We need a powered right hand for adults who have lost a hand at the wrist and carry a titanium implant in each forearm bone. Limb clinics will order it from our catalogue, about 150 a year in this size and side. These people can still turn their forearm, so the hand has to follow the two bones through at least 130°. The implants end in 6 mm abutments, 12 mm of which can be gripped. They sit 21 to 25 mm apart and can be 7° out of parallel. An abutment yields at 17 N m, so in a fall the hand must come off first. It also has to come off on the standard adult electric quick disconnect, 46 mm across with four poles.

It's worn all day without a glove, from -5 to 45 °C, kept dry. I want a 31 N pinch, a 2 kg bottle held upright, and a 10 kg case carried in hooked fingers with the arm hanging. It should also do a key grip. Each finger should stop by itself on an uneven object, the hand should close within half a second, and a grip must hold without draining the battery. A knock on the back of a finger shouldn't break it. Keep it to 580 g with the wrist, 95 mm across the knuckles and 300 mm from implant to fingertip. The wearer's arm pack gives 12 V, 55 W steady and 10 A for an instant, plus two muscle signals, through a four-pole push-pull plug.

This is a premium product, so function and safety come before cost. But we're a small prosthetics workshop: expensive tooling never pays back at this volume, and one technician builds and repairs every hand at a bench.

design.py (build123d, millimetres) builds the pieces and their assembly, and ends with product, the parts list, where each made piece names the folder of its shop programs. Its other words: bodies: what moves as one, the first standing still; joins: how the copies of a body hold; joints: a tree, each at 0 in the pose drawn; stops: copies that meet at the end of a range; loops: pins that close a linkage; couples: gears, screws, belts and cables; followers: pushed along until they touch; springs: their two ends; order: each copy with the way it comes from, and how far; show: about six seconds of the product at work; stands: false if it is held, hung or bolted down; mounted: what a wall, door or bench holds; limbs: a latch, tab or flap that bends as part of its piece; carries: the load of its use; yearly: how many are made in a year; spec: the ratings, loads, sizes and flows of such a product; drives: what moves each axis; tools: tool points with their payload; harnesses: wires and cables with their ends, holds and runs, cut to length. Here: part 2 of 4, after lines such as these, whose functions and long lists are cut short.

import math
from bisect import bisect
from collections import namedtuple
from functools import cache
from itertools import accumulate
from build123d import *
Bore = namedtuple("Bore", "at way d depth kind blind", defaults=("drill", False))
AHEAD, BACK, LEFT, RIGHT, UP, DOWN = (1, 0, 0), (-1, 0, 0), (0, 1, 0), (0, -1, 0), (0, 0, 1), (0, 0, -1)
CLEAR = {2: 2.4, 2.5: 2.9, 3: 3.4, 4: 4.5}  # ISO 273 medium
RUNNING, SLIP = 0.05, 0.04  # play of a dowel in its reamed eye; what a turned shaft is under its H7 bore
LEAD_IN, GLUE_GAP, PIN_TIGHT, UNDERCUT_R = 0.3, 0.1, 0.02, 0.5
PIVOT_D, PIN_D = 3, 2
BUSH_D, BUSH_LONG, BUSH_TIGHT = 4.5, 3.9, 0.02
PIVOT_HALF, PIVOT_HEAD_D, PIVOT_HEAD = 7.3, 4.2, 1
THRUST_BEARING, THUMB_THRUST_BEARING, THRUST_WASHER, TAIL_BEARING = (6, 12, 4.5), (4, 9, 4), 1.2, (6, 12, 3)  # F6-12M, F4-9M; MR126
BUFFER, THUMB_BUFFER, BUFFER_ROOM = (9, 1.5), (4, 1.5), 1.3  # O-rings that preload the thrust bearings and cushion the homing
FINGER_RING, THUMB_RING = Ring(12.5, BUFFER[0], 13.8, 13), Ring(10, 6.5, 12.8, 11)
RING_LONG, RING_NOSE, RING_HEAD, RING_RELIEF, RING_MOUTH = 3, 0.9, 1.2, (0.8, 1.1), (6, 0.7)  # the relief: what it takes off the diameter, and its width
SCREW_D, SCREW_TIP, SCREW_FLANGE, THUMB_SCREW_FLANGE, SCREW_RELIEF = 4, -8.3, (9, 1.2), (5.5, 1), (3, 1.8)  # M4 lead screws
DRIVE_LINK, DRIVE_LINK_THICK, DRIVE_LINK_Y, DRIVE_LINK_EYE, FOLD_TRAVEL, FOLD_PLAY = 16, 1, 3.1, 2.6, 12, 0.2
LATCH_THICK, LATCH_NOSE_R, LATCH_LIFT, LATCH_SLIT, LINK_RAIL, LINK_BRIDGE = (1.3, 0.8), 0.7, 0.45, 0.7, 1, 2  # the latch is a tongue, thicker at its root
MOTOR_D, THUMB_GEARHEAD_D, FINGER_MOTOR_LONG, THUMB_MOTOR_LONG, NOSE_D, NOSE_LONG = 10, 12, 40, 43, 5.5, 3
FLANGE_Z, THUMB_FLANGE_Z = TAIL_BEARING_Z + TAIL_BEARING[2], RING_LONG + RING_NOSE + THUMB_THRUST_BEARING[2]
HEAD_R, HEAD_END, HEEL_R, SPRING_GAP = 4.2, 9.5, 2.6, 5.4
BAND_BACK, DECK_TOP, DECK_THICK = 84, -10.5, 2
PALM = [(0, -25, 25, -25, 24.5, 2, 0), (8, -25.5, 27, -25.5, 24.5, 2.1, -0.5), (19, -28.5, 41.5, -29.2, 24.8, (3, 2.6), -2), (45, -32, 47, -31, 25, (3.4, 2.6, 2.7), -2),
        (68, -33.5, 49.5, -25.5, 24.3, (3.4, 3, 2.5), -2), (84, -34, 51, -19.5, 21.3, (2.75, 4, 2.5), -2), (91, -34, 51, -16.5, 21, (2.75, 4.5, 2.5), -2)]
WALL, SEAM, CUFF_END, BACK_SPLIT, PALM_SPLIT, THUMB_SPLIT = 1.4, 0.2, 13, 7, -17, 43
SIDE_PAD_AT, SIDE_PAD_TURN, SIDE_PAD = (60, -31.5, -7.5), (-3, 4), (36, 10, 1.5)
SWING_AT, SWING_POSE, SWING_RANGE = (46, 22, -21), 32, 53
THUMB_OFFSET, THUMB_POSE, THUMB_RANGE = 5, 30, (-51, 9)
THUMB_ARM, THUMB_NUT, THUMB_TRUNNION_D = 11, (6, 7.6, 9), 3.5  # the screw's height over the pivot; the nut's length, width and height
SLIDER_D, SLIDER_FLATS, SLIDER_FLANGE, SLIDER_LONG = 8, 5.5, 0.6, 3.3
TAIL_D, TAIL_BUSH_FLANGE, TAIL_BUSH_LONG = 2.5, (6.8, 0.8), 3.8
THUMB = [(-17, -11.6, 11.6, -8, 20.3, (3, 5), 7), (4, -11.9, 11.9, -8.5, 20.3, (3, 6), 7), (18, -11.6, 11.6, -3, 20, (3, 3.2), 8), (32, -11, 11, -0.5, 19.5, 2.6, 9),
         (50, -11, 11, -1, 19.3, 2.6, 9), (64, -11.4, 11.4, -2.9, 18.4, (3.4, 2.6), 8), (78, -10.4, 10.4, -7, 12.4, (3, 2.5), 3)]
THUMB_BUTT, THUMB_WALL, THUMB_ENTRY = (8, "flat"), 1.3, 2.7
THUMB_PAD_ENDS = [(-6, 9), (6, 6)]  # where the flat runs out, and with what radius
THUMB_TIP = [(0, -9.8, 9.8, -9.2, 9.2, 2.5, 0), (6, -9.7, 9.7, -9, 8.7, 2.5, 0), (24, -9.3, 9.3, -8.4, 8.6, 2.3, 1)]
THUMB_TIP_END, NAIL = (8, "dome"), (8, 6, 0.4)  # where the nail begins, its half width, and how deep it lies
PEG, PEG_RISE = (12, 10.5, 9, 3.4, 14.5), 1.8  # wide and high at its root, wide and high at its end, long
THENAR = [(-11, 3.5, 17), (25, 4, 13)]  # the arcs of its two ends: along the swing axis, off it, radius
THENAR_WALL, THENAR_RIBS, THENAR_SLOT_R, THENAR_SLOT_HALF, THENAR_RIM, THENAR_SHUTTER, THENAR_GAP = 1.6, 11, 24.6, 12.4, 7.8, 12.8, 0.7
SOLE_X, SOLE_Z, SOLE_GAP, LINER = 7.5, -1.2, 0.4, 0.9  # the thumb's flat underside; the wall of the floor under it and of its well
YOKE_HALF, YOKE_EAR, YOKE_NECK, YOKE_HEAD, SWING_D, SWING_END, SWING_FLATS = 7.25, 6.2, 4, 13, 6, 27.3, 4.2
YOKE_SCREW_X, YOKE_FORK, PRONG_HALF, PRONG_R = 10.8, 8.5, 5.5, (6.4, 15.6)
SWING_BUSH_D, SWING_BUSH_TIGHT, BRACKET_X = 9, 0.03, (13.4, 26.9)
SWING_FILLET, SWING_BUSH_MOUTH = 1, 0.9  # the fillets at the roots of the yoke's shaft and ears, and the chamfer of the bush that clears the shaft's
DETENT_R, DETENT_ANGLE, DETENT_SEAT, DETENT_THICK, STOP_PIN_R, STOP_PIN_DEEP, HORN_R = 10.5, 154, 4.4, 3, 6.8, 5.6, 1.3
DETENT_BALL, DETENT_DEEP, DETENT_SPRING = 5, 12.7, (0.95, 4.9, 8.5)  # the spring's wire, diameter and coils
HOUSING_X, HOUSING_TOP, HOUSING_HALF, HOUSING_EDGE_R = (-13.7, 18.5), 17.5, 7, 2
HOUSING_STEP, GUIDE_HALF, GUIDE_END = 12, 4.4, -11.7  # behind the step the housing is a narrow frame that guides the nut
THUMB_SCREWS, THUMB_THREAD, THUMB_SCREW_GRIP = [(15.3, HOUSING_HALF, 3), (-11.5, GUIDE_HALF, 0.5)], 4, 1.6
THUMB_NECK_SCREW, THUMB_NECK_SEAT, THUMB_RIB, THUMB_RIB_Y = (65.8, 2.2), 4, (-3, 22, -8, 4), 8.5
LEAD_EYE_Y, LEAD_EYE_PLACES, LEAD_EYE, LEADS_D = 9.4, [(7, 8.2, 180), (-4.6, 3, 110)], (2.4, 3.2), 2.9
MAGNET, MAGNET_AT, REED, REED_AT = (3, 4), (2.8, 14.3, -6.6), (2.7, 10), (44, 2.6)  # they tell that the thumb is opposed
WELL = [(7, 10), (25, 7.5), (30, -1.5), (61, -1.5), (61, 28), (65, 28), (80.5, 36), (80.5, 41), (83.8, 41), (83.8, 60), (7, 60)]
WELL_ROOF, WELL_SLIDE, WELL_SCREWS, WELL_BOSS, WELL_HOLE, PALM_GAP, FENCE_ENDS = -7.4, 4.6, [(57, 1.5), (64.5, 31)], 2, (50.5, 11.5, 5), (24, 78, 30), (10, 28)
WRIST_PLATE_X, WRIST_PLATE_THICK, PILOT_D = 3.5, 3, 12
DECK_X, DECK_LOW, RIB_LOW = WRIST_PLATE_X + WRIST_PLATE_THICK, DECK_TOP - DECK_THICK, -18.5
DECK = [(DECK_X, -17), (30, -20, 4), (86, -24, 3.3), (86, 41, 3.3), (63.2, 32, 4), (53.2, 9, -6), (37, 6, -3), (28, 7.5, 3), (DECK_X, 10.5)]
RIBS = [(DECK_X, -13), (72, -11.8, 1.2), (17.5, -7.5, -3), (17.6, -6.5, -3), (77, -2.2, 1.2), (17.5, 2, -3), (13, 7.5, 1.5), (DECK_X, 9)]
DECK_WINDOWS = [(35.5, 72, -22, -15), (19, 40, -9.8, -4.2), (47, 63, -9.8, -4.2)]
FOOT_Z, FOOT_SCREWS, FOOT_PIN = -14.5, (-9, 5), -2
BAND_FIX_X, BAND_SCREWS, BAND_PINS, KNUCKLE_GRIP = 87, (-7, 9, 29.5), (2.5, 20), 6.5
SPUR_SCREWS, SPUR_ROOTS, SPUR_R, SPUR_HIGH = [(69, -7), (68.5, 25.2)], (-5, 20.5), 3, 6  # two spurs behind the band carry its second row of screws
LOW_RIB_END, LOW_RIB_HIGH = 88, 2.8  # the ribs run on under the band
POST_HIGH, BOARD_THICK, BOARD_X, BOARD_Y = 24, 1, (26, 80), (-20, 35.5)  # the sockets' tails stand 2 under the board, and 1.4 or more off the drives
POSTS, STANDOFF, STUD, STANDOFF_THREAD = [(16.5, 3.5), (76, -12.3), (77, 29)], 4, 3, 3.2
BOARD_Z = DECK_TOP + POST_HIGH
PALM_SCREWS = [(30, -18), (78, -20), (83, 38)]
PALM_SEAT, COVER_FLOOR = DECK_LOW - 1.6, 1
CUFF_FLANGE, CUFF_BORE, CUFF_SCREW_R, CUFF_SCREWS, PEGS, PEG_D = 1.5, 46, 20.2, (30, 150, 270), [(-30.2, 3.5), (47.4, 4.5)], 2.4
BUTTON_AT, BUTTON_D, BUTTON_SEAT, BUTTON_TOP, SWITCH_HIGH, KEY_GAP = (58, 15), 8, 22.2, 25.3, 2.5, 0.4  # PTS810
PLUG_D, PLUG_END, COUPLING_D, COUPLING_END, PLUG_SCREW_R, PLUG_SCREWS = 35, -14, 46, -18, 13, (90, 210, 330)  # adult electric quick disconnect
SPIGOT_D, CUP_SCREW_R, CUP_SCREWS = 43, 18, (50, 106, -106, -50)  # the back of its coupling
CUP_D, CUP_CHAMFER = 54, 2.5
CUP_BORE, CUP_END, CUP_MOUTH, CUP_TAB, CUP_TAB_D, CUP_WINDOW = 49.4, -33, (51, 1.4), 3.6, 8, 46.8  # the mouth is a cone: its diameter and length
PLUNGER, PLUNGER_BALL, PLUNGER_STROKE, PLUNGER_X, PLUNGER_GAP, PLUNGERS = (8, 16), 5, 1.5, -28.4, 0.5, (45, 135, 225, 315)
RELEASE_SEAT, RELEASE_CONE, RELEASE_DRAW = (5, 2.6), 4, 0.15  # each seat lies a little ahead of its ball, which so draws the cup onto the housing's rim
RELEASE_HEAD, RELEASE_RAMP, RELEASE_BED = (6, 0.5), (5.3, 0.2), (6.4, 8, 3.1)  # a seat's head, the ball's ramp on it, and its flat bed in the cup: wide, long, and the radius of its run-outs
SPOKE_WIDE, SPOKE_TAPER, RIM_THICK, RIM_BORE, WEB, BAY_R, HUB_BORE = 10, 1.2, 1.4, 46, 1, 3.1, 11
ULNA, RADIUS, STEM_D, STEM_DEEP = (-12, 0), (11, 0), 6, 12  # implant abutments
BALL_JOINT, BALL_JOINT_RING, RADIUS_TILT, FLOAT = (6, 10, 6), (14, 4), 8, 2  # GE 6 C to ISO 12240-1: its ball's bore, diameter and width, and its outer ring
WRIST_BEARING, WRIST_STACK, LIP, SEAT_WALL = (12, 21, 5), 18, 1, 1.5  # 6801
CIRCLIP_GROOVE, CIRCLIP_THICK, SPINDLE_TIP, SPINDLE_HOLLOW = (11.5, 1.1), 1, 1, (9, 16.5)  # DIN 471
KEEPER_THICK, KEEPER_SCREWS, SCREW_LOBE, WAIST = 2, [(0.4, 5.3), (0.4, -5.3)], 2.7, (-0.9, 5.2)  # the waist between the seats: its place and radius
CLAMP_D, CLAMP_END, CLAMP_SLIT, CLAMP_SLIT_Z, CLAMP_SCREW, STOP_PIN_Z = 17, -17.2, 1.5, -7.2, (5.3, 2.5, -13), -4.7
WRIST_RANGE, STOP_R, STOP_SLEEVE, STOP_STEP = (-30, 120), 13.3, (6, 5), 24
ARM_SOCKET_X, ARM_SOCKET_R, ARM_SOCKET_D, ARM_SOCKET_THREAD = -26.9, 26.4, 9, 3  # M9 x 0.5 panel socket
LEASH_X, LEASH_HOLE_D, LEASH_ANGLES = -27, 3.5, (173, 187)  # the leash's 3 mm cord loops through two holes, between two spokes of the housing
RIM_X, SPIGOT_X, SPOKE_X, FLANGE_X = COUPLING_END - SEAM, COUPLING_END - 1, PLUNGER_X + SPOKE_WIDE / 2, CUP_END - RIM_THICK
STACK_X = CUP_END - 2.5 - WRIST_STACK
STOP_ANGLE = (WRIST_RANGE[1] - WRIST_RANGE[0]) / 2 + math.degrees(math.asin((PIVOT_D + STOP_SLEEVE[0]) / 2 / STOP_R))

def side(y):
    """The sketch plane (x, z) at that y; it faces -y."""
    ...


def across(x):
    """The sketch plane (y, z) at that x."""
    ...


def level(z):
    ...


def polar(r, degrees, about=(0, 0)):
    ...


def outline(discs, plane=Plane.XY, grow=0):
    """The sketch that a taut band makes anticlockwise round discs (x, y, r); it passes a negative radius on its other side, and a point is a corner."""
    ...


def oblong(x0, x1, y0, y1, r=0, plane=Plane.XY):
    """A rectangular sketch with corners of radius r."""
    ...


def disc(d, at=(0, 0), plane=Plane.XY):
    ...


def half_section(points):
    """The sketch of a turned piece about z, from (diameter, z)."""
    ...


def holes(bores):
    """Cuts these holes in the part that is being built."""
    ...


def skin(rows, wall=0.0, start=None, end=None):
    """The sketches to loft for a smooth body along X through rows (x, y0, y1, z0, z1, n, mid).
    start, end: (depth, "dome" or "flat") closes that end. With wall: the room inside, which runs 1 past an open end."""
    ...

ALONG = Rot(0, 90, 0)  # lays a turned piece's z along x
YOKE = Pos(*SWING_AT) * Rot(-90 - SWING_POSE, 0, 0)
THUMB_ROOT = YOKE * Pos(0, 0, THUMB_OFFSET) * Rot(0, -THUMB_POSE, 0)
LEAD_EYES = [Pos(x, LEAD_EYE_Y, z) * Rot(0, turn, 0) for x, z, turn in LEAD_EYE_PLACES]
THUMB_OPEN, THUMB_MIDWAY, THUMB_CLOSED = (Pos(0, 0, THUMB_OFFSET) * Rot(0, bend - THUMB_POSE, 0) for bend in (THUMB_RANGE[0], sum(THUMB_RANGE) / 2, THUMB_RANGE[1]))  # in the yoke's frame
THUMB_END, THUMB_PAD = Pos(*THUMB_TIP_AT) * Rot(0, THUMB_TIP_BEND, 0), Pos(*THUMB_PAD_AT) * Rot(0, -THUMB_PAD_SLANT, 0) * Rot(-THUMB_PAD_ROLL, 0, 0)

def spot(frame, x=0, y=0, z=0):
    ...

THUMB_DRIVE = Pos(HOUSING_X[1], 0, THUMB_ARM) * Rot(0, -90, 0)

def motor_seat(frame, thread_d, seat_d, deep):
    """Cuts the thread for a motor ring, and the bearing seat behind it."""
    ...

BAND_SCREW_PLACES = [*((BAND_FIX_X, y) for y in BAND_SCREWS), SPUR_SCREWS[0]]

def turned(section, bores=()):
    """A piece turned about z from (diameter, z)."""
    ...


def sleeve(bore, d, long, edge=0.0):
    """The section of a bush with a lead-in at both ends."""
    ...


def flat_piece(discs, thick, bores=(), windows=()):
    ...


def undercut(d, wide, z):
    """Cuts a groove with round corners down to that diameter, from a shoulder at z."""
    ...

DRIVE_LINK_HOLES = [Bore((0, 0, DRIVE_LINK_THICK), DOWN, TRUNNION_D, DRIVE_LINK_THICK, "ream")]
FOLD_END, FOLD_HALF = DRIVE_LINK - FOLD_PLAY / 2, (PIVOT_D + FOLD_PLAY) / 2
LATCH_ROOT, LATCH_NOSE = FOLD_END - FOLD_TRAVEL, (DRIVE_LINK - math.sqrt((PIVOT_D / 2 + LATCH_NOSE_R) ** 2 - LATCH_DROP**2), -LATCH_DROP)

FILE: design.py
LATCH_BOX = [(LATCH_ROOT, -FOLD_HALF - LATCH_THICK[0] - 0.1, -1), (LATCH_NOSE[0] + LATCH_NOSE_R + 0.1, 0, DRIVE_LINK_THICK + 1)]


def make_drive_link():
    """It pulls by the end of its slot and pushes by a spring latch. A knock snaps the drive pin past the latch and folds the finger; the next grip latches it again."""
    r, (x, y) = LATCH_SLIT / 2, LATCH_NOSE
    root, tip = (LATCH_ROOT - r, -FOLD_HALF - LATCH_THICK[0] - r, r), (x + LATCH_NOSE_R + r, -FOLD_HALF - LATCH_THICK[1] - r, r)
    end = (DRIVE_LINK_EYE - tip[1] + r + LINK_RAIL) / 2
    with BuildPart() as link:
        extrude(outline([(0, 0, DRIVE_LINK_EYE), (*root[:2], r + LINK_RAIL), (FOLD_END + FOLD_HALF + LINK_BRIDGE - end, DRIVE_LINK_EYE - end, end)]), DRIVE_LINK_THICK)
        extrude(outline([(LATCH_ROOT, 0, FOLD_HALF), (FOLD_END, 0, FOLD_HALF)]), DRIVE_LINK_THICK, mode=Mode.SUBTRACT)
        extrude(outline([(x - 2, -FOLD_HALF - 0.1), (x, y, LATCH_NOSE_R)]), DRIVE_LINK_THICK)
        for slit in ([root, tip], [tip, (tip[0], 0, r)]):
            extrude(outline(slit), DRIVE_LINK_THICK, mode=Mode.SUBTRACT)
        holes(DRIVE_LINK_HOLES)
    return link.part


RING_COUNTERBORE = Bore((0, 0, -RING_HEAD), UP, *RING_MOUTH, "flat", True)


def ring_section(size):
    neck, wide = size.thread - RING_RELIEF[0], RING_RELIEF[1]
    return [(NOSE_D, -RING_HEAD), (size.head, -RING_HEAD), (size.head, 0), (neck, 0), (neck, wide), (size.thread, wide), (size.thread, RING_LONG - LEAD_IN), (size.thread - 2 * LEAD_IN, RING_LONG),
            (size.nose, RING_LONG), (size.nose, RING_LONG + RING_NOSE), (NOSE_D, RING_LONG + RING_NOSE)]


def motor_ring(size):
    """Carries the gearhead by its nose and shuts the bearings in; it is tightened by its flats against its own head."""
    with BuildPart() as piece:
        revolve(half_section(ring_section(size)), Axis.Z)
        holes([RING_COUNTERBORE])
        extrude(oblong(-size.head, size.head, -size.flats / 2, size.flats / 2), 5, both=True, mode=Mode.INTERSECT)
    return piece.part


def make_motor_ring():
    return motor_ring(FINGER_RING)


def make_thumb_motor_ring():
    return motor_ring(THUMB_RING)


# Thumb: its nut carries two sliders, which run in the yoke's forked ears
THUMB_NUT_THREAD = Bore((-THUMB_NUT[0] / 2, 0, 0), AHEAD, SCREW_D, THUMB_NUT[0], "tap")
SLIDER_Y = THUMB_NUT[1] / 2 + RUNNING
SLIDER = sleeve(THUMB_TRUNNION_D, SLIDER_D, SLIDER_LONG)
TAIL_BUSH = [(TAIL_D, 0), (TAIL_BUSH_FLANGE[0], 0), TAIL_BUSH_FLANGE, (THUMB_BUFFER[0] - SLIP, TAIL_BUSH_FLANGE[1]), (THUMB_BUFFER[0] - SLIP, TAIL_BUSH_LONG - LEAD_IN),
             (THUMB_BUFFER[0] - SLIP - 2 * LEAD_IN, TAIL_BUSH_LONG), (TAIL_D, TAIL_BUSH_LONG)]


def make_thumb_nut():
    long, wide, high = THUMB_NUT
    with BuildPart() as nut:
        Box(long, wide, high - RUNNING)
        extrude(disc(THUMB_TRUNNION_D - RUNNING, plane=side(0)), SLIDER_Y + SLIDER_LONG, both=True)
        holes([THUMB_NUT_THREAD])
    return nut.part


def make_slider():
    """Its flange keeps it behind the yoke's ear."""
    with BuildPart() as slider:
        revolve(half_section(SLIDER), Axis.Z)
        for way in (1, -1):
            extrude(oblong(-SLIDER_D, SLIDER_D, SLIDER_FLANGE, SLIDER_LONG, 0, across(way * (SLIDER_FLATS - RUNNING) / 2)), 2, dir=(way, 0, 0), mode=Mode.SUBTRACT)
    return slider.part


def make_tail_bush():
    return turned(TAIL_BUSH)


FRONT_SCREW, REAR_SCREW = THUMB_SCREWS
HOUSING_HOLES = [Bore((0, GUIDE_HALF, 0), RIGHT, BUSH_D, 2 * GUIDE_HALF, "ream"), Bore(REAR_SCREW, RIGHT, 2, 2 * GUIDE_HALF, "tap"),
                 *(Bore((FRONT_SCREW[0], way * HOUSING_HALF, FRONT_SCREW[2]), (0, -way, 0), 2, THUMB_THREAD, "tap", True) for way in (1, -1))]
TAIL_SEAT, THUMB_SEAT_DEEP = Bore((HOUSING_X[0], 0, THUMB_ARM), AHEAD, THUMB_BUFFER[0], GUIDE_END - HOUSING_X[0], "ream"), THUMB_FLANGE_Z + 0.6


def make_thumb_housing():
    (x0, x1), (x, _, z), low = HOUSING_X, REAR_SCREW, SOLE_Z + THUMB_WALL + 0.3
    with BuildPart() as housing:
        extrude(outline([(x, z, x - x0), (0, 0, HEAD_R), (SOLE_X, low - 2.6, -2.6), (x1, low), (x1, HOUSING_TOP), (x0 + HOUSING_EDGE_R, HOUSING_TOP - HOUSING_EDGE_R, HOUSING_EDGE_R)], side(0)), HOUSING_HALF, both=True)
        for way in (1, -1):
            extrude(oblong(x0, HOUSING_STEP, -10, 20, 0, side(way * GUIDE_HALF)), 5, dir=(0, way, 0), mode=Mode.SUBTRACT)
        fillet([e for e in housing.edges().filter_by(Axis.X).group_by(Axis.Z)[-1] if abs(e.center().Y) > GUIDE_HALF + 1], HOUSING_EDGE_R)
        extrude(oblong(GUIDE_END, HOUSING_STEP, THUMB_ARM - THUMB_NUT[2] / 2, THUMB_ARM + THUMB_NUT[2] / 2, 1.6, side(0)), GUIDE_HALF, both=True, mode=Mode.SUBTRACT)
        motor_seat(THUMB_DRIVE, THUMB_RING.thread, THUMB_THRUST_BEARING[1], THUMB_SEAT_DEEP)
        holes([*HOUSING_HOLES, TAIL_SEAT])
    return housing.part


YOKE_END = SWING_END + DETENT_THICK - 0.1
YOKE_HOLES = [Bore((0, YOKE_HALF, THUMB_OFFSET), RIGHT, PIVOT_D, 2 * YOKE_HALF, "ream"), Bore((YOKE_SCREW_X, YOKE_HALF, 0), RIGHT, 2, THUMB_THREAD, "tap", True)]
YOKE_THREAD = Bore((YOKE_END, 0, 0), BACK, 2.5, 6.2, "tap", True)
YOKE_SHAFT = [(0, YOKE_HEAD), (SWING_D - SLIP, YOKE_HEAD), (SWING_D - SLIP, YOKE_END - LEAD_IN), (SWING_D - SLIP - 2 * LEAD_IN, YOKE_END), (0, YOKE_END)]


def prongs():
    """The discs round an ear's two prongs and the slot between them, which is square to the screw at mid-stroke."""
    (floor, top), half = PRONG_R, SLIDER_FLATS / 2
    front = [(PRONG_HALF - 1, top - 1, 1), (half + 0.6, top - 0.6, 0.6), (half - 1.6, floor + 1.6, -1.6)]
    return [(*spot(THUMB_MIDWAY, x, 0, z)[::2], r) for x, z, r in (*front, *((-x, z, r) for x, z, r in front[::-1]))]


def make_thumb_yoke():
    hub, half = (0, THUMB_OFFSET, YOKE_EAR), GUIDE_HALF + 2 * RUNNING
    with BuildPart() as yoke:
        extrude(outline([hub, (6, 3 - YOKE_NECK, 3), (YOKE_HEAD, -YOKE_NECK), (YOKE_HEAD, YOKE_NECK), (9.5, YOKE_NECK + 3.2, -3.2), hub, *prongs()], side(0)), YOKE_HALF, both=True)
        extrude(THUMB_OPEN * oblong(HOUSING_STEP, 20, 0, 20, 0, side(0)), YOKE_HALF, both=True, mode=Mode.SUBTRACT)  # the open thumb homes with its housing's step on this flat
        extrude(oblong(-20, YOKE_FORK, -half, half, SWING_FILLET), 25, both=True, mode=Mode.SUBTRACT)
        revolve(ALONG * half_section(YOKE_SHAFT), Axis.X)
        fillet(yoke.edges().filter_by(GeomType.CIRCLE).sort_by_distance((YOKE_HEAD, 0, 0))[0], SWING_FILLET)
        for way in (1, -1):
            extrude(oblong(SWING_END, YOKE_END, -5, 5, 0, side(way * SWING_FLATS / 2)), 2, dir=(0, way, 0), mode=Mode.SUBTRACT)
        holes([*YOKE_HOLES, YOKE_THREAD])
    return yoke.part


def round_swing(r, below):
    """(y, z) in the yoke's frame of a point that lies so many degrees below the palm as drawn."""
    return polar(r, 90 + SWING_POSE - below)


STOP_PIN_ANGLE = 270
DETENT_HOLES = [Bore((*round_swing(DETENT_R, DETENT_ANGLE - turn), DETENT_THICK), DOWN, DETENT_SEAT, DETENT_THICK) for turn in (0, SWING_RANGE)]


def swing_key(stock=0.0):
    """The sketch of the hole that takes the yoke's two flats."""
    r, flat = (SWING_D + SLIP) / 2 - stock, (SWING_FLATS + RUNNING) / 2 - stock
    high = math.sqrt(r * r - flat * flat)
    return Face(Wire([Edge.make_line((flat, -high), (flat, high)), Edge.make_three_point_arc((flat, high), (0, r), (-flat, high)),
                      Edge.make_line((-flat, high), (-flat, -high)), Edge.make_three_point_arc((-flat, -high), (0, -r), (flat, -high))]))


def make_detent_plate(stock=0.0):
    """Two seats for the sprung ball, and a horn for the stop pin at each end of the swing; stock is what the laser leaves for the broach."""
    horn, hub = 2 * math.degrees(math.asin((HORN_R + PIN_D / 2) / 2 / STOP_PIN_R)), STOP_PIN_R - PIN_D / 2 - 0.3
    with BuildPart() as plate:
        extrude(outline([(0, 0, hub), *((*seat.at[:2], DETENT_SEAT / 2 + 1.15) for seat in DETENT_HOLES)]), DETENT_THICK)
        for below in (STOP_PIN_ANGLE + horn, STOP_PIN_ANGLE - SWING_RANGE - horn):
            extrude(outline([(0, 0, 0.3), (*round_swing(STOP_PIN_R, below), HORN_R)]), DETENT_THICK)
        extrude(swing_key(stock), DETENT_THICK, mode=Mode.SUBTRACT)
        holes(DETENT_HOLES)
    return plate.part


SWING_BUSH = sleeve(SWING_D + BUSH_TIGHT, SWING_BUSH_D + SWING_BUSH_TIGHT, SWING_END - YOKE_HEAD - 0.2, LEAD_IN)


def make_swing_bush():
    """Its chamfered mouth faces the yoke's head."""
    bore, long = SWING_BUSH[-1]
    return turned([*SWING_BUSH[:-1], (bore + 2 * SWING_BUSH_MOUTH, long), (bore, long - SWING_BUSH_MOUTH)])


def peg(grow=0.0):
    """The two sketches of the core that the thumb's tip is pulled over."""
    wide, high, end_wide, end_high, long = PEG
    return [oblong(-w / 2 - grow, w / 2 + grow, z - h / 2 - grow, z + h / 2 + grow, 1.5 + grow, across(x)) for x, z, w, h in ((0, 0, wide, high), (long + grow, PEG_RISE, end_wide, end_high))]


@cache
def thumb_shell():
    beyond_seam = THUMB_END * oblong(-30, 30, -30, 30, 0, across(0))
    with BuildPart() as room:
        loft(skin(THUMB, THUMB_WALL, start=THUMB_BUTT))
        for eye in LEAD_EYES:  # they grip the motor's leads and keep them off the yoke
            extrude(eye * oblong(-LEAD_EYE[0] / 2 - 0.75, 6, -LEAD_EYE[1] / 2 - 1, LEAD_EYE[1] / 2 + 1, 0, across(0)), 1.5, both=True, mode=Mode.SUBTRACT)
        extrude(oblong(SOLE_X, 30, -12, SOLE_Z + THUMB_WALL, 0, side(0)), 15, both=True, mode=Mode.SUBTRACT)
        extrude(THUMB_END * oblong(-30, 30, -30, 30, 0, across(-THUMB_WALL)), 30, mode=Mode.SUBTRACT)
        extrude(disc(6.4, THUMB_NECK_SCREW, side(0)), 15, both=True, mode=Mode.SUBTRACT)
        for way in (1, -1):  # bosses that bear on the housing
            for x, y, z in THUMB_SCREWS:
                extrude(disc(6.4, (x, z), side(way * y)), 10, dir=(0, way, 0), mode=Mode.SUBTRACT)
            extrude(oblong(*THUMB_RIB, 2, side(way * THUMB_RIB_Y)), 5, dir=(0, way, 0), mode=Mode.SUBTRACT)  # a rib along the edge that a pinch stretches
    with BuildPart() as shell:
        loft(skin(THUMB, start=THUMB_BUTT))
        extrude(beyond_seam, 30, mode=Mode.SUBTRACT)
        add(room.part, mode=Mode.SUBTRACT)
        loft([THUMB_END * sketch for sketch in peg()], ruled=True)
        extrude(outline([(-20, 2), (-20, -12), (32, -12), (32, SOLE_Z), (8.2, SOLE_Z - 2, 2), (0, 0, -6), (*REAR_SCREW[::2], -3.1)], side(0)), 15, both=True, mode=Mode.SUBTRACT)  # open toward the yoke
        extrude(oblong(-8.4, SOLE_X, -10, 0, 0, side(0)), YOKE_HALF + 0.4, both=True, mode=Mode.SUBTRACT)
        for eye in LEAD_EYES:
            extrude(eye * outline([(0, way * (LEAD_EYE[1] - LEAD_EYE[0]) / 2, LEAD_EYE[0] / 2) for way in (-1, 1)], across(0)), 2, both=True, mode=Mode.SUBTRACT)
            for way in (1, -1):
                extrude(eye * disc(LEADS_D, plane=across(1.5 * way)), 5 * way, mode=Mode.SUBTRACT)
        extrude(disc(PIVOT_HEAD_D + 0.6, plane=side(0)), 15, both=True, mode=Mode.SUBTRACT)
        holes([Bore((x, way * (y + rise), z), (0, way, 0), d, 8) for way in (1, -1) for x, y, z in THUMB_SCREWS for rise, d in ((0, CLEAR[2]), (THUMB_SCREW_GRIP, 4.5))])
    return shell.part


def thumb_half(way, bores):
    whole = thumb_shell()
    with BuildPart() as half:
        add(whole)
        extrude(oblong(-30, 110, -30, 30, 0, side(0)), 20, dir=(0, -way, 0), mode=Mode.SUBTRACT)
        holes(bores)
    return half.part


def make_outer_thumb_shell():
    x, z = THUMB_NECK_SCREW
    return thumb_half(-1, [Bore((x, 0, z), RIGHT, 2.5, 12), Bore((x, -THUMB_NECK_SEAT, z), RIGHT, 4.7, 9)])


def make_inner_thumb_shell():
    x, z = THUMB_NECK_SCREW
    return thumb_half(1, [Bore((x, 0, z), LEFT, 1.7, 6.8)])


def make_thumb_tip():
    start, half, deep = NAIL
    with BuildPart() as nail:
        extrude(oblong(start, 40, -half, half, half - 1.5, level(3)), 12)
        loft(skin(THUMB_TIP, deep, end=THUMB_TIP_END), mode=Mode.SUBTRACT)
    with BuildPart() as tip:
        loft(skin(THUMB_TIP, end=THUMB_TIP_END))
        add(nail.part, mode=Mode.SUBTRACT)
        extrude(THUMB_PAD * outline([(-26, 12), *((x, r, r) for x, r in THUMB_PAD_ENDS), (20, 25), (-26, 25)], side(0)), 15, both=True, mode=Mode.INTERSECT)
        loft(peg(0.05), ruled=True, mode=Mode.SUBTRACT)
    return tip.part


def thenar(grow=0.0):
    """Half the section of the egg that covers the thumb's root."""
    rear, front = THENAR
    return Rot(-90, 0, 0) * outline([(rear[0] - rear[2] - grow, 0), (front[0] + front[2] + grow, 0), front, rear], grow=grow)


def thenar_plan(grow, z):
    """The egg's outline from above, in the hand's frame."""
    return outline([(SWING_AT[0] + x, SWING_AT[1] + way * off, r) for way in (-1, 1) for x, off, r in THENAR[::-way]], level(z), grow)


def make_thumb_root_cover():
    """A stiff ribbed shield that swings with the yoke; its floor lies under the closed thumb and hides the detent from the open one."""
    floor = SOLE_Z - SOLE_GAP
    with BuildPart() as room:
        revolve(thenar(-THENAR_WALL), Axis.X)
        extrude(oblong(YOKE_SCREW_X - 3.2, YOKE_HEAD - 0.1, -YOKE_NECK - 1.2, 3.2, 0, side(YOKE_HALF)), -20, mode=Mode.SUBTRACT)  # its post
        extrude(oblong(YOKE_SCREW_X - 3.2, YOKE_HEAD - 0.1, -YOKE_NECK - 1.2, -YOKE_NECK - 0.05, 0, side(YOKE_HALF)), 1.2, mode=Mode.SUBTRACT)
        extrude(THUMB_CLOSED * oblong(SOLE_X, 50, -25, 25, 0, level(floor)), -LINER, mode=Mode.SUBTRACT)
        extrude(disc(MAGNET[0] + 2, MAGNET_AT[1:], across(MAGNET_AT[0])), MAGNET[1] + 1, mode=Mode.SUBTRACT)
    with BuildPart() as slot:  # the thumb bends in it
        half, r = THENAR_SLOT_HALF, 6
        revolve(outline([(0, -half), (THENAR_SLOT_R - r, r - half, r), (THENAR_SLOT_R - r, half - r, r), (0, half)], level(THUMB_OFFSET)), Axis((0, 0, THUMB_OFFSET), RIGHT), 225)
        extrude(THUMB_CLOSED * oblong(0.2 - half, half - 0.2, floor - 1, 20, 5, across(14)), 30)
        extrude(YOKE.inverse() * THUMB_ROOT * oblong(THUMB[0][0] - THUMB_ENTRY, 5, -half, half, r, level(10)), 20)  # the thumb's way in
        extrude(THUMB_CLOSED * oblong(SOLE_X, 50, -25, 25, 0, level(floor)), -20, mode=Mode.SUBTRACT)
    with BuildPart() as cover:
        revolve(thenar(), Axis.X)
        add(room.part, mode=Mode.SUBTRACT)
        deck = YOKE_HEAD - 0.6  # it stays under the well's roof, and clear of the carrier through its swing
        for turn, start, rim in ((0, -40, THENAR_SHUTTER), (0, deck, THENAR_RIM), (SWING_RANGE / 2, deck, THENAR_RIM), (SWING_RANGE, -40, THENAR_RIM), (SWING_RANGE, deck, THENAR_RIM - 1.6)):
            extrude(Rot(90 + SWING_POSE + turn, 0, 0) * oblong(start, 50, -30, 30, 0, level(rim)), 30, mode=Mode.SUBTRACT)
        first, last = (Vector(x, r + more + 0.55) for x, r, more in THENAR)
        for k in range(THENAR_RIBS):
            at = first + (last - first) * (k / (THENAR_RIBS - 1))
            revolve(Rot(-90, 0, 0) * disc(2, (at.X, at.Y)), Axis.X, mode=Mode.SUBTRACT)
        add(slot.part, mode=Mode.SUBTRACT)
        holes([Bore((YOKE_SCREW_X, YOKE_HALF, 0), LEFT, CLEAR[2], 3), Bore((YOKE_SCREW_X, YOKE_HALF + THUMB_SCREW_GRIP, 0), LEFT, 4.5, 16), Bore((0, 22, THUMB_OFFSET), RIGHT, PIVOT_D + 2, 44),
               Bore((MAGNET_AT[0] + MAGNET[1], *MAGNET_AT[1:]), BACK, MAGNET[0] + 2 * GLUE_GAP, 2 * MAGNET[1] + 1)])
    return cover.part


# Carrier
SWING_Y_Z = SWING_AT[1:]
DETENT_AT, STOP_PIN_AT = polar(DETENT_R, -DETENT_ANGLE, SWING_Y_Z), polar(STOP_PIN_R, -STOP_PIN_ANGLE, SWING_Y_Z)
BRACKET_FRONT, BRACKET_LONG = SWING_AT[0] + BRACKET_X[1], BRACKET_X[1] - BRACKET_X[0]
BRACKET_OUTLINE = [(DETENT_AT[0] - 3.8, DECK_LOW), (*DETENT_AT, 3.8), (*SWING_Y_Z, 6), (SWING_Y_Z[0] + 6, DECK_LOW)]
CARRIER_DECK_HOLES = [*(Bore((*at, DECK_TOP), DOWN, CLEAR[2.5], DECK_THICK) for at in BAND_SCREW_PLACES), *(Bore((BAND_FIX_X, y, DECK_TOP), DOWN, PIN_D + RUNNING, DECK_THICK, "ream") for y in BAND_PINS),
                      *(Bore((*at, DECK_TOP), DOWN, 2, DECK_THICK, "tap") for at in PALM_SCREWS + POSTS[::2] + WELL_SCREWS), Bore((*POSTS[1], DECK_TOP), DOWN, 2, DECK_THICK + LOW_RIB_HIGH, "tap")]
SPUR_THREAD = Bore((*SPUR_SCREWS[1], DECK_TOP), DOWN, 2.5, 4.8, "tap", True)
CARRIER_END_HOLES = [*(Bore((DECK_X, y, FOOT_Z), AHEAD, 3, 5.8, "tap", True) for y in FOOT_SCREWS), Bore((DECK_X, FOOT_PIN, FOOT_Z), AHEAD, PIN_D, 3.5, "ream", True)]
BRACKET_HOLES = [Bore((BRACKET_FRONT, *SWING_Y_Z), BACK, SWING_BUSH_D, BRACKET_LONG, "ream"), Bore((BRACKET_FRONT, *DETENT_AT), BACK, DETENT_BALL + 0.1, DETENT_DEEP, "flat", True),
                 Bore((BRACKET_FRONT, *STOP_PIN_AT), BACK, PIN_D, STOP_PIN_DEEP, "ream", True)]


def make_carrier():
    with BuildPart() as carrier:
        extrude(outline(DECK, level(DECK_LOW)), DECK_THICK)
        extrude(outline(RIBS, level(RIB_LOW)), DECK_LOW - RIB_LOW)
        for x, y, r in (RIBS[1], RIBS[4]):
            extrude(outline([(x, y, r), (LOW_RIB_END, y, r)], level(DECK_LOW)), -LOW_RIB_HIGH)
        extrude(outline([(RIBS[1][0] + 0.5, *RIBS[1][1:]), (*POSTS[1], 2.2), (BAND_BACK, *RIBS[1][1:]), (*POSTS[1], 2.2)], level(DECK_LOW)), -LOW_RIB_HIGH)
        extrude(outline(BRACKET_OUTLINE, across(BRACKET_FRONT)), -BRACKET_LONG)
        for window in DECK_WINDOWS:
            extrude(oblong(*window, 2.6, level(DECK_LOW)), DECK_THICK, mode=Mode.SUBTRACT)
        holes([*CARRIER_DECK_HOLES, *CARRIER_END_HOLES, *BRACKET_HOLES, SPUR_THREAD])
    return carrier.part


def on_plate(at, d, kind="drill"):
    return Bore((*at, 0), UP, d, WRIST_PLATE_THICK, kind)


WRIST_PLATE_HOLES = [*(on_plate(polar(PLUG_SCREW_R, a), CLEAR[3]) for a in PLUG_SCREWS), *(on_plate(polar(CUFF_SCREW_R, a), 2, "tap") for a in CUFF_SCREWS), on_plate((FOOT_PIN, FOOT_Z), PIN_D + RUNNING, "ream")]
WRIST_PLATE_SUNK, SUNK_D = [on_plate((y, FOOT_Z), CLEAR[3]) for y in FOOT_SCREWS], 6.72  # ISO 10642 M3


def countersink(bores):
    """Cuts holes along z for sunk M3 screws."""
    holes(bores)
    for bore in bores:
        revolve(Pos(*bore.at) * half_section([(0, 0), (SUNK_D, 0), (2, SUNK_D / 2 - 1), (0, SUNK_D / 2 - 1)]), Axis(bore.at, UP), mode=Mode.SUBTRACT)

def make_wrist_plate():
    cuff, plug = ([(*polar(r, a), lobe) for a in angles] for r, angles, lobe in ((CUFF_SCREW_R, CUFF_SCREWS, 2.3), (PLUG_SCREW_R, PLUG_SCREWS, PLUG_D / 2 - PLUG_SCREW_R)))
    foot = [(y, FOOT_Z, 5.4) for y in FOOT_SCREWS]
    with BuildPart() as plate:
        extrude(outline([cuff[0], plug[0], cuff[1], foot[0], cuff[2], foot[1], plug[2]]), WRIST_PLATE_THICK)
        extrude(disc(PILOT_D + 0.2), WRIST_PLATE_THICK, mode=Mode.SUBTRACT)
        for a in CUFF_SCREWS[:2]:
            extrude(disc(7, polar(PLUG_SCREW_R - 0.5, a)), WRIST_PLATE_THICK, mode=Mode.SUBTRACT)
        holes(WRIST_PLATE_HOLES)
        countersink(WRIST_PLATE_SUNK)
    return plate.part


BOARD_OUTLINE = [(BOARD_X[0] + 1, BOARD_Y[0] + 1, 1), (BOARD_X[1] - 2, BOARD_Y[0] + 2, 2), (BOARD_X[1] - 2, BOARD_Y[1] - 2, 2), (BOARD_X[0] + 6, BOARD_Y[1] - 6, 6),
                 (BOARD_X[0] - 1, POSTS[0][1] + 3.8, -1), (*POSTS[0], 2.8), (BOARD_X[0] - 1, POSTS[0][1] - 3.8, -1)]


def make_controller_board():
    return flat_piece(BOARD_OUTLINE, BOARD_THICK, [Bore((*at, 0), UP, 2.2, BOARD_THICK) for at in POSTS])


# Palm shells
SIDE_PAD_FRAME = Pos(*SIDE_PAD_AT) * Rot(0, 0, SIDE_PAD_TURN[0]) * Rot(90 + SIDE_PAD_TURN[1], 0, 0)
STANDOFF_TOP = BOARD_Z + BOARD_THICK + STANDOFF


def side_pad_outline(grow=0.0):
    long, high, _ = SIDE_PAD
    return [(way * (long - high) / 2, 0, high / 2 + grow) for way in (-1, 1)]


def make_side_pad():
    return flat_piece(side_pad_outline(), SIDE_PAD[2])


@cache
def palm(wall=0.0):
    with BuildPart() as body:
        loft(skin(PALM, wall))
    return body.part


def back_window(grow=0.0):
    return oblong(CUFF_END - grow, 120, BACK_SPLIT - grow, 60, 8 + grow, side(0))


def palm_window(grow=0.0):
    """The part of the palm that its cover takes; the base keeps the rim behind the thumb."""
    top, front, edge, rear = DECK_TOP - SEAM + grow, BAND_BACK - grow, THUMB_SPLIT - SEAM + grow, SWING_AT[1] - 8 + grow
    widest = SWING_AT[0] + THENAR[0][0]
    with BuildPart() as window:
        extrude(outline([(CUFF_END - grow, -60), (120, -60), (120, top), (front, top), (BAND_BACK - 3, PALM_SPLIT + 4.5, grow - 3), (CUFF_END + 6, PALM_SPLIT - 6, 6 + grow)], side(0)), 70, both=True)
        extrude(oblong(widest, BAND_BACK, SWING_AT[1], 80, 0, level(top)), -20)
        extrude(outline([(0, rear), (widest, rear), (widest, edge), (front, edge), (front, 80), (0, 80)]), -70, mode=Mode.SUBTRACT)
    return window.part


@cache
def thumb_opening():
    with BuildPart() as room:
        revolve(YOKE * thenar(THENAR_GAP), Axis(SWING_AT, AHEAD))
        extrude(YOKE * oblong(-THENAR_SLOT_R, 26, -THENAR_SLOT_HALF, THENAR_SLOT_HALF, 5, level(THUMB_OFFSET + 1)), 25)
        extrude(oblong(0, 100, -10, 60, 0, level(DECK_LOW + 0.1)), 30, mode=Mode.SUBTRACT)
    return room.part


def make_palm_base():
    """The cuff and the two sides of the palm."""
    outside, inside, opening, underside = palm(), palm(WALL), thumb_opening(), palm_window(SEAM)
    with BuildPart() as room:
        add(inside)
        extrude(disc(60, plane=across(WRIST_PLATE_X)), -CUFF_END, mode=Mode.SUBTRACT)
        extrude(SIDE_PAD_FRAME * outline(side_pad_outline(1.3), level(-1)), 5, mode=Mode.SUBTRACT)
        for y, z in PEGS:
            extrude(outline([(y, z, 2), (y + math.copysign(6, y), z, 2.5)], across(BAND_BACK - 5)), 6, mode=Mode.SUBTRACT)
    with BuildPart() as base:
        add(outside)
        add(room.part, mode=Mode.SUBTRACT)
        for window in (back_window(SEAM), oblong(BAND_BACK - SEAM - 0.05, 120, -50, 50, 0, side(0))):
            extrude(window, 70, both=True, mode=Mode.SUBTRACT)
        add(underside, mode=Mode.SUBTRACT)
        add(opening, mode=Mode.SUBTRACT)
        extrude(SIDE_PAD_FRAME * outline(side_pad_outline(0.2)), 5, mode=Mode.SUBTRACT)
        for at in PEGS:
            extrude(disc(PEG_D, at, across(BAND_BACK - 1)), 3.5)
        extrude(disc(CUFF_BORE, plane=across(WRIST_PLATE_X - CUFF_FLANGE)), -CUFF_END, mode=Mode.SUBTRACT)  # room for the heads of the cuff's screws
        holes([Bore((WRIST_PLATE_X, 0, 0), BACK, PLUG_D + 0.5, 2), *(Bore((WRIST_PLATE_X, *polar(CUFF_SCREW_R, a)), BACK, CLEAR[2], 2) for a in CUFF_SCREWS)])
    return base.part


def make_back_cover():
    outside, inside = palm(), palm(WALL)
    with BuildPart() as room:
        add(inside)
        for at in POSTS:
            extrude(disc(6.6, at, level(STANDOFF_TOP)), 10, mode=Mode.SUBTRACT)
        extrude(disc(BUTTON_D + 5, BUTTON_AT, level(BUTTON_SEAT)), 10, mode=Mode.SUBTRACT)
    with BuildPart() as cover:
        add(outside)
        add(room.part, mode=Mode.SUBTRACT)
        extrude(back_window(), 70, both=True, mode=Mode.INTERSECT)
        extrude(oblong(BAND_BACK - SEAM, 130, -50, 50, 0, side(0)), 70, both=True, mode=Mode.SUBTRACT)
        holes([Bore((*at, STANDOFF_TOP + rise), UP, d, 10) for at in POSTS for rise, d in ((0, CLEAR[2]), (COVER_FLOOR, 4.5))] + [Bore((*BUTTON_AT, BUTTON_SEAT), UP, BUTTON_D + 0.4, 10)])
    return cover.part


def make_palm_cover():
    outside, midway, inside, opening, underside = palm(), palm(WALL / 2), palm(WALL), thumb_opening(), palm_window()
    with BuildPart() as uprights:  # a fence round the thumb's root, and the bosses that bear on the carrier
        extrude(thenar_plan(THENAR_GAP + SEAM + LINER, DECK_LOW - SEAM), -25)
        extrude(thenar_plan(THENAR_GAP + SEAM, DECK_LOW), -30, mode=Mode.SUBTRACT)
        extrude(outline([(0, FENCE_ENDS[0]), (100, FENCE_ENDS[1]), (100, 60), (0, 60)]), -50, mode=Mode.SUBTRACT)
        for at in PALM_SCREWS:
            extrude(disc(6.6, at, level(DECK_LOW)), -25)
        add(midway, mode=Mode.INTERSECT)
    with BuildPart() as room:
        add(inside)
        extrude(oblong(-50, 70, -40, 40, 0, across(PALM[-1][0] - WALL)), 10, mode=Mode.SUBTRACT)
    with BuildPart() as cover:
        add(outside)
        add(room.part, mode=Mode.SUBTRACT)
        add(underside, mode=Mode.INTERSECT)
        add(uprights.part)
        extrude(oblong(*PALM_GAP, 60, 4), -40, mode=Mode.SUBTRACT)  # open toward the thumb
        add(opening, mode=Mode.SUBTRACT)
        holes([Bore((*at, z), DOWN, d, 25) for at in PALM_SCREWS for z, d in ((DECK_LOW, CLEAR[2]), (PALM_SEAT, 4.5))])
    return cover.part


def make_thumb_well():
    """A bulkhead from the carrier to the palm's wall, domed over the thumb's root: what gets past the root cover stays away from the motors and the board."""
    outside, inside, opening, swing = palm(), palm(WALL + 0.3), thumb_opening(), Axis(SWING_AT, AHEAD)
    front = SWING_AT[0] + BRACKET_X[0]
    with BuildPart() as room:
        revolve(YOKE * thenar(THENAR_GAP), swing)
        extrude(oblong(0, front, -10, 60, 0, level(WELL_ROOF)), -30, mode=Mode.INTERSECT)
    with BuildPart() as cheek:  # the strip of the palm's skin between the root cover and the base
        extrude(oblong(54, PALM_GAP[1] - SEAM, 36, THUMB_SPLIT - SEAM, 0, level(DECK_TOP)), SWING_AT[2] - DECK_TOP)
        add(outside, mode=Mode.INTERSECT)
        add(opening, mode=Mode.SUBTRACT)
        for back, deep in ((0, DECK_THICK + SEAM), (WELL_SLIDE, 12)):  # it slides under the carrier's edge
            extrude(Pos(0, -back, 0) * outline(DECK, level(DECK_TOP), SEAM), -deep, mode=Mode.SUBTRACT)
    with BuildPart() as well:
        revolve(YOKE * thenar(THENAR_GAP + LINER), swing)
        extrude(oblong(0, front + LINER, -10, 60, 0, level(DECK_TOP)), WELL_ROOF + LINER - DECK_TOP, mode=Mode.INTERSECT)
        extrude(outline(WELL, level(DECK_TOP)), LINER)
        add(inside, mode=Mode.INTERSECT)
        add(cheek.part)
        for at in WELL_SCREWS:
            extrude(disc(5, at, level(DECK_TOP)), WELL_BOSS)
        add(room.part, mode=Mode.SUBTRACT)
        holes([*(Bore((*at, DECK_TOP), UP, CLEAR[2], WELL_BOSS) for at in WELL_SCREWS), Bore((*WELL_HOLE[:2], WELL_ROOF - 1), UP, WELL_HOLE[2], 3)])
    return well.part


KEY_FOOT, KEY_HIGH = BOARD_Z + BOARD_THICK + SWITCH_HIGH + KEY_GAP - BUTTON_SEAT, BUTTON_TOP - BUTTON_SEAT
KEY_TOP = [(BUTTON_D + 4, 0), (BUTTON_D, 0), (BUTTON_D - 0.3, KEY_HIGH - 0.6), (BUTTON_D - 1.5, KEY_HIGH), (0, KEY_HIGH)]
KEY_UNDERSIDE = [(0, KEY_FOOT), (2.6, KEY_FOOT), (3.2, KEY_HIGH - 1), (BUTTON_D - 2.2, KEY_HIGH - 1), (BUTTON_D - 1.8, -0.8), (BUTTON_D + 4, -0.8)]


def make_power_button():
    """A rubber key: its thin crown gives, and the stem presses the switch on the board."""
    return turned(KEY_UNDERSIDE + KEY_TOP)


# Wrist rotation joint; its pieces are drawn with z along the forearm
FOREARM = across(0).location
STOP_PLACES = [polar(STOP_R, 180 + way * (STOP_ANGLE - less), ULNA) for less in (0, STOP_STEP) for way in (1, -1)]  # the stop pin swings on the side away from the radius
LIP_D, RADIUS_BOSS, PLUNGER_R, CONE_X = WRIST_BEARING[1] - 2 * LIP, BALL_JOINT_RING[0] / 2 + SEAT_WALL, CUP_BORE / 2 - PLUNGER_GAP, CUP_END + CUP_MOUTH[1]
ULNA_SEAT = [Bore((*ULNA, STACK_X), UP, LIP_D, CUP_END - STACK_X, "flat", True), Bore((*ULNA, STACK_X), UP, WRIST_BEARING[1], WRIST_STACK, "seat", True)]
WRIST_END_HOLES = [Bore((*at, STACK_X), UP, 3, 6.9, "tap", True) for at in STOP_PLACES + KEEPER_SCREWS]


def inward(r, degrees, x, *size):
    """A hole toward the forearm's axis."""
    return Bore((*polar(r, degrees), x), (*polar(-1, degrees), 0), *size)


PLUNGER_HOLES = [inward(PLUNGER_R + 1.5, a, PLUNGER_X, PLUNGER[0], PLUNGER[1] + 2, "tap", True) for a in PLUNGERS]
HUB_HOLE = Bore((0, 0, SPOKE_X), DOWN, HUB_BORE, SPOKE_X - CUP_END - WEB, "flat", True)
HOUSING_SECTION = [(0, FLANGE_X), (CUP_D, FLANGE_X), (CUP_D, CUP_END), (CUP_MOUTH[0] - RUNNING, CUP_END), (CUP_BORE - RUNNING, CONE_X), (2 * PLUNGER_R, CONE_X),
                   (2 * PLUNGER_R, PLUNGER_X), (2 * (PLUNGER_R - SPOKE_TAPER), SPOKE_X), (0, SPOKE_X)]


def radius_slot(wide, z):
    """The radius's ball joint floats in it, along the arm and toward the ulna: it passes only the force that turns the hand."""
    return outline([(RADIUS[0] + way * FLOAT, RADIUS[1], wide / 2) for way in (-1, 1)], level(z))


def housing_end(waist=()):
    """The discs round both seats and the stop screws."""
    ulna, radius = (*ULNA, WRIST_BEARING[1] / 2 + SEAT_WALL), (RADIUS[0] + FLOAT, RADIUS[1], RADIUS_BOSS)
    upper = [*waist, *((*at, SCREW_LOBE) for at in STOP_PLACES[1::2])]
    return [radius, *upper, ulna, *((x, -y, r) for x, y, r in upper[::-1])]


def make_wrist_housing():
    """Four spokes carry the release's plungers; they taper, so that the cup can tip off over any point of the rim."""
    with BuildPart() as housing:
        revolve(half_section(HOUSING_SECTION), Axis.Z)
        for floor, d, spokes in ((CONE_X, 1.5 * CUP_D, PLUNGERS), (FLANGE_X + WEB, RIM_BORE, PLUNGERS[::2])):
            with BuildSketch(level(floor)) as bays:
                add([Rot(0, 0, a) * oblong(SPOKE_WIDE / 2, CUP_D, SPOKE_WIDE / 2, CUP_D) for a in spokes])
                Circle(d / 2, mode=Mode.INTERSECT)
                fillet(bays.vertices(), BAY_R)
            extrude(amount=SPOKE_X - floor, mode=Mode.SUBTRACT)
        extrude(outline(housing_end([(WAIST[0], RADIUS_BOSS + WAIST[1], -WAIST[1])]), level(STACK_X)), FLANGE_X - STACK_X)
        extrude(radius_slot(BALL_JOINT_RING[0] + RUNNING, STACK_X), CUP_END - STACK_X, mode=Mode.SUBTRACT)
        holes([*ULNA_SEAT, *WRIST_END_HOLES, *PLUNGER_HOLES, HUB_HOLE])
    return housing.part


CUP_OUTSIDE = [(CUP_D, CUP_END), (CUP_D, RIM_X - CUP_CHAMFER), (CUP_D - 2 * CUP_CHAMFER, RIM_X)]
TAB_X, TAB_BORE = SPIGOT_X - CUP_TAB, 2 * CUP_SCREW_R - CUP_TAB_D - 1
CUP_INSIDE = [(SPIGOT_D, RIM_X), (SPIGOT_D, SPIGOT_X), (TAB_BORE, SPIGOT_X), (TAB_BORE, TAB_X), (CUP_BORE, TAB_X), (CUP_BORE, CUP_END + CUP_MOUTH[1]), (CUP_MOUTH[0], CUP_END)]
CUP_SUNK = [Bore((*polar(CUP_SCREW_R, a), TAB_X), UP, CLEAR[3], CUP_TAB) for a in CUP_SCREWS]
CUP_SEATS = [inward(CUP_D / 2, a, PLUNGER_X + RELEASE_DRAW, RELEASE_SEAT[0], 3, "ream") for a in PLUNGERS]
LEASH_HOLES = [inward(CUP_D / 2, a, LEASH_X, LEASH_HOLE_D, 3) for a in LEASH_ANGLES]
ARM_SOCKET_HOLES = [inward(CUP_D / 2, -90, ARM_SOCKET_X, 11.2, CUP_D / 2 - ARM_SOCKET_R, "flat", True), inward(ARM_SOCKET_R, -90, ARM_SOCKET_X, ARM_SOCKET_D, ARM_SOCKET_THREAD, "tap")]


def seat_beds():
    """Seen from the cup's mouth, the flats in its bore that the seats' heads bear on."""
    (wide, _, r), floor = RELEASE_BED, CUP_BORE / 2 + RELEASE_HEAD[1]
    return [Rot(0, 0, a) * oblong(floor - 3 * r, floor, -wide / 2 - r, wide / 2 + r, r, level(CUP_END)) for a in PLUNGERS]


def make_release_cup():
    """It carries the coupling and the arm socket, so no wire crosses where an overload parts it from the housing."""
    with BuildPart() as cup:
        revolve(half_section(CUP_OUTSIDE + CUP_INSIDE), Axis.Z)
        with BuildSketch(level(TAB_X)) as window:  # the coupling seats on a tab at each screw
            Circle(CUP_WINDOW / 2)
            for a in CUP_SCREWS:
                add(Rot(0, 0, a) * outline([(r, 0, CUP_TAB_D / 2) for r in (CUP_SCREW_R, CUP_D)]), mode=Mode.SUBTRACT)
            fillet([v for v in window.vertices() if abs(v.Y) > 1 and math.hypot(v.X, v.Y) > CUP_WINDOW / 2 - 0.1], 3.1)
        extrude(amount=CUP_TAB, mode=Mode.SUBTRACT)
        extrude(seat_beds(), RELEASE_BED[1], mode=Mode.SUBTRACT)
        holes(CUP_SEATS + LEASH_HOLES + ARM_SOCKET_HOLES)
        countersink(CUP_SUNK)
    return cup.part


SEAT_SHANK = (RELEASE_SEAT[0] + PIN_TIGHT, RELEASE_SEAT[1] - RELEASE_HEAD[1])
SEAT_SECTION = [*sleeve(0, *SEAT_SHANK, 0.2)[:3], SEAT_SHANK, (RELEASE_HEAD[0], SEAT_SHANK[1]), (RELEASE_HEAD[0], RELEASE_SEAT[1] - RELEASE_RAMP[1]), (RELEASE_RAMP[0], RELEASE_SEAT[1])]


def make_release_seat():
    """A hardened plug with a cone of 90 degrees for a plunger's ball. It goes in from inside the cup, and its head takes the ball's push."""
    return turned([*SEAT_SECTION, (RELEASE_CONE, RELEASE_SEAT[1]), (0, RELEASE_SEAT[1] - RELEASE_CONE / 2)])


KEEPER_HOLES, KEEPER_SUNK = ([Bore((*at, 0), UP, d, KEEPER_THICK) for at in places] for d, places in ((3.1, STOP_PLACES), (CLEAR[3], KEEPER_SCREWS)))


def make_keeper_plate():
    """It bears all round on the lower bearing's outer ring, takes a pull on the hand, and keeps the radius's ball joint in its slot."""
    with BuildPart() as plate:
        extrude(outline(housing_end()), KEEPER_THICK)
        for window in (disc(LIP_D, ULNA), radius_slot(BALL_JOINT_RING[0] - 2 * LIP, 0)):
            extrude(window, KEEPER_THICK, mode=Mode.SUBTRACT)
        holes(KEEPER_HOLES)
        countersink(KEEPER_SUNK)
    return plate.part


Spindle = namedtuple("Spindle", "d collar shoulder end")
RADIUS_NECK = FLOAT + (BALL_JOINT_RING[1] - BALL_JOINT[2]) / 2
ULNA_SPINDLE = Spindle(WRIST_BEARING[0], -KEEPER_THICK - 0.4, 0, WRIST_STACK + CIRCLIP_GROOVE[1] + SPINDLE_TIP)
RADIUS_SPINDLE = Spindle(BALL_JOINT[0], -KEEPER_THICK - FLOAT, RADIUS_NECK, RADIUS_NECK + BALL_JOINT[2] - 0.1)
SPINDLE_UNDERCUT = (ULNA_SPINDLE.d - 2 * UNDERCUT_R, 1.2)
SPINDLE_BORE, SPINDLE_THREAD = Bore((0, 0, ULNA_SPINDLE.end), DOWN, *SPINDLE_HOLLOW, "drill", True), Bore((0, 0, RADIUS_SPINDLE.end), DOWN, 3, 8.4, "tap", True)
STEM_BORE = Bore((0, 0, CLAMP_END), UP, STEM_D, STEM_DEEP, "ream", True)
CLAMP_HOLES = [Bore((CLAMP_SCREW[0], CLAMP_D / 2, CLAMP_SCREW[2]), RIGHT, 6, CLAMP_D / 2 - CLAMP_SCREW[1], "flat", True), Bore(CLAMP_SCREW, RIGHT, CLEAR[3], CLAMP_SCREW[1], "flat", True),
               Bore((CLAMP_SCREW[0], -CLAMP_SLIT / 2, CLAMP_SCREW[2]), RIGHT, 3, 7.5, "tap")]
STOP_PIN_HOLE = Bore((0, CLAMP_D / 2, STOP_PIN_Z), RIGHT, PIVOT_D - PIN_TIGHT, 5.2, "ream", True)


def clamp_section(d, collar, shoulder, end):
    neck = d + 2 * LIP
    return [(0, CLAMP_END), (CLAMP_D - 2, CLAMP_END), (CLAMP_D, CLAMP_END + 1), (CLAMP_D, collar), (neck, collar), (neck, shoulder), (d, shoulder), (d, end - LEAD_IN), (d - 2 * LEAD_IN, end), (0, end)]


def implant_clamp(spindle, bores):
    """A slit collar for the abutment, on a spindle; the cross slit frees half of the collar as a jaw."""
    with BuildPart() as clamp:
        revolve(half_section(clamp_section(*spindle)), Axis.Z)
        holes([STEM_BORE, *CLAMP_HOLES, *bores])
        extrude(oblong(-CLAMP_D, CLAMP_D, -CLAMP_D, CLAMP_SLIT / 2, 0, level(CLAMP_SLIT_Z)), -CLAMP_SLIT, mode=Mode.SUBTRACT)
        extrude(oblong(0, CLAMP_D, -CLAMP_SLIT / 2, CLAMP_SLIT / 2, 0, level(CLAMP_SLIT_Z)), CLAMP_END, mode=Mode.SUBTRACT)
    return clamp.part


def make_implant_clamp():
    blank, (d, wide) = implant_clamp(ULNA_SPINDLE, [SPINDLE_BORE, STOP_PIN_HOLE]), CIRCLIP_GROOVE
    with BuildPart() as clamp:
        add(blank)
        undercut(*SPINDLE_UNDERCUT, ULNA_SPINDLE.shoulder)
        revolve(Pos(0, 0, WRIST_STACK) * half_section(sleeve(d, CLAMP_D, wide)), Axis.Z, mode=Mode.SUBTRACT)
    return clamp.part


def make_radius_implant_clamp():
    return implant_clamp(RADIUS_SPINDLE, [SPINDLE_THREAD])


BEARING_SPACER = sleeve(LIP_D, WRIST_BEARING[1] - 0.1, WRIST_STACK - 2 * WRIST_BEARING[2])


def make_bearing_spacer():
    return turned(BEARING_SPACER)


# Bought parts
def screw(d, long, head, drive, deep):
    """head: its section above the shank; drive: a hexagon socket across flats, or 0 for a cross recess."""
    top = head[-1][1]
    with BuildPart() as piece:
        revolve(half_section([(0, -long), (0.76 * d, -long), (d, 0.12 * d - long), *head, (0, top)]), Axis.Z)
        with BuildSketch(level(top)):
            if drive:
                RegularPolygon(drive / 2, 6, major_radius=False)
            else:
                Rectangle(d, d / 4)
                Rectangle(d / 4, d)
        extrude(amount=-deep, mode=Mode.SUBTRACT)
    return piece.part


def cap_screw(d, long):
    head, key = {3: (5.5, 2.5), 4: (7, 3)}[d]  # ISO 4762
    return screw(d, long, [(d, 0), (head, 0), (head, 0.9 * d), (head - 0.5, d)], key, 0.55 * d)


def pan_screw(d, long):
    head, high = {2: (4, 1.6), 2.2: (4.2, 1.8)}[d]  # ISO 7045, ISO 7049
    return screw(d, long, [(d, 0), (head, 0), (head, 0.45 * high), (0.88 * head, 0.8 * high), (0.6 * head, high)], 0, 0.6 * high)


def button_screw(long):
    return screw(2.5, long, [(2.5, 0), (4.7, 0), (4.7, 0.2), (3.7, 0.95), (1.9, 1.4)], 1.5, 0.85)  # ISO 7380 M2.5


def sunk_screw(long):
    return screw(3, long, [(3, (3 - SUNK_D) / 2), (SUNK_D, 0)], 2, 1.3)


def dowel(d, long):
    return turned(sleeve(0, d, long, round(d / 10, 1)))  # ISO 2338, ISO 8734


def coiled_pin(long):
    return turned(sleeve(0.55 * PIN_D, PIN_D + PIN_TIGHT, long, 0.2))  # ISO 8748


def inner_ring(size):
    bore, d, wide = size
    return turned(sleeve(bore, bore + 0.32 * (d - bore), wide))


def outer_ring(size):
    bore, d, wide = size
    race, rim = bore + 0.32 * (d - bore) + 0.06, d - 0.32 * (d - bore)
    return turned([(race, 0.3), (rim, 0.3), (rim, 0), (d, 0), (d, wide), (rim, wide), (rim, wide - 0.3), (race, wide - 0.3)])


def shaft_washer(size):
    """The turning washer of a thrust bearing, with the caged balls on it."""
    bore, d, wide = size
    top = wide - THRUST_WASHER - 0.02
    return turned([(bore, 0), (d - 0.2, 0), (d - 0.2, THRUST_WASHER), (d - 0.8, THRUST_WASHER), (d - 0.8, top), (bore + 0.8, top), (bore + 0.8, THRUST_WASHER), (bore, THRUST_WASHER)])


def housing_washer(size):
    bore, d, wide = size
    return turned([(bore + 0.2, wide - THRUST_WASHER), (d, wide - THRUST_WASHER), (d, wide), (bore + 0.2, wide)])


def joint_ball():
    bore, d, wide = BALL_JOINT
    with BuildPart() as piece:
        Sphere(d / 2)
        Box(d + 1, d + 1, wide, mode=Mode.INTERSECT)
        Cylinder(bore / 2, d, mode=Mode.SUBTRACT)
    return piece.part
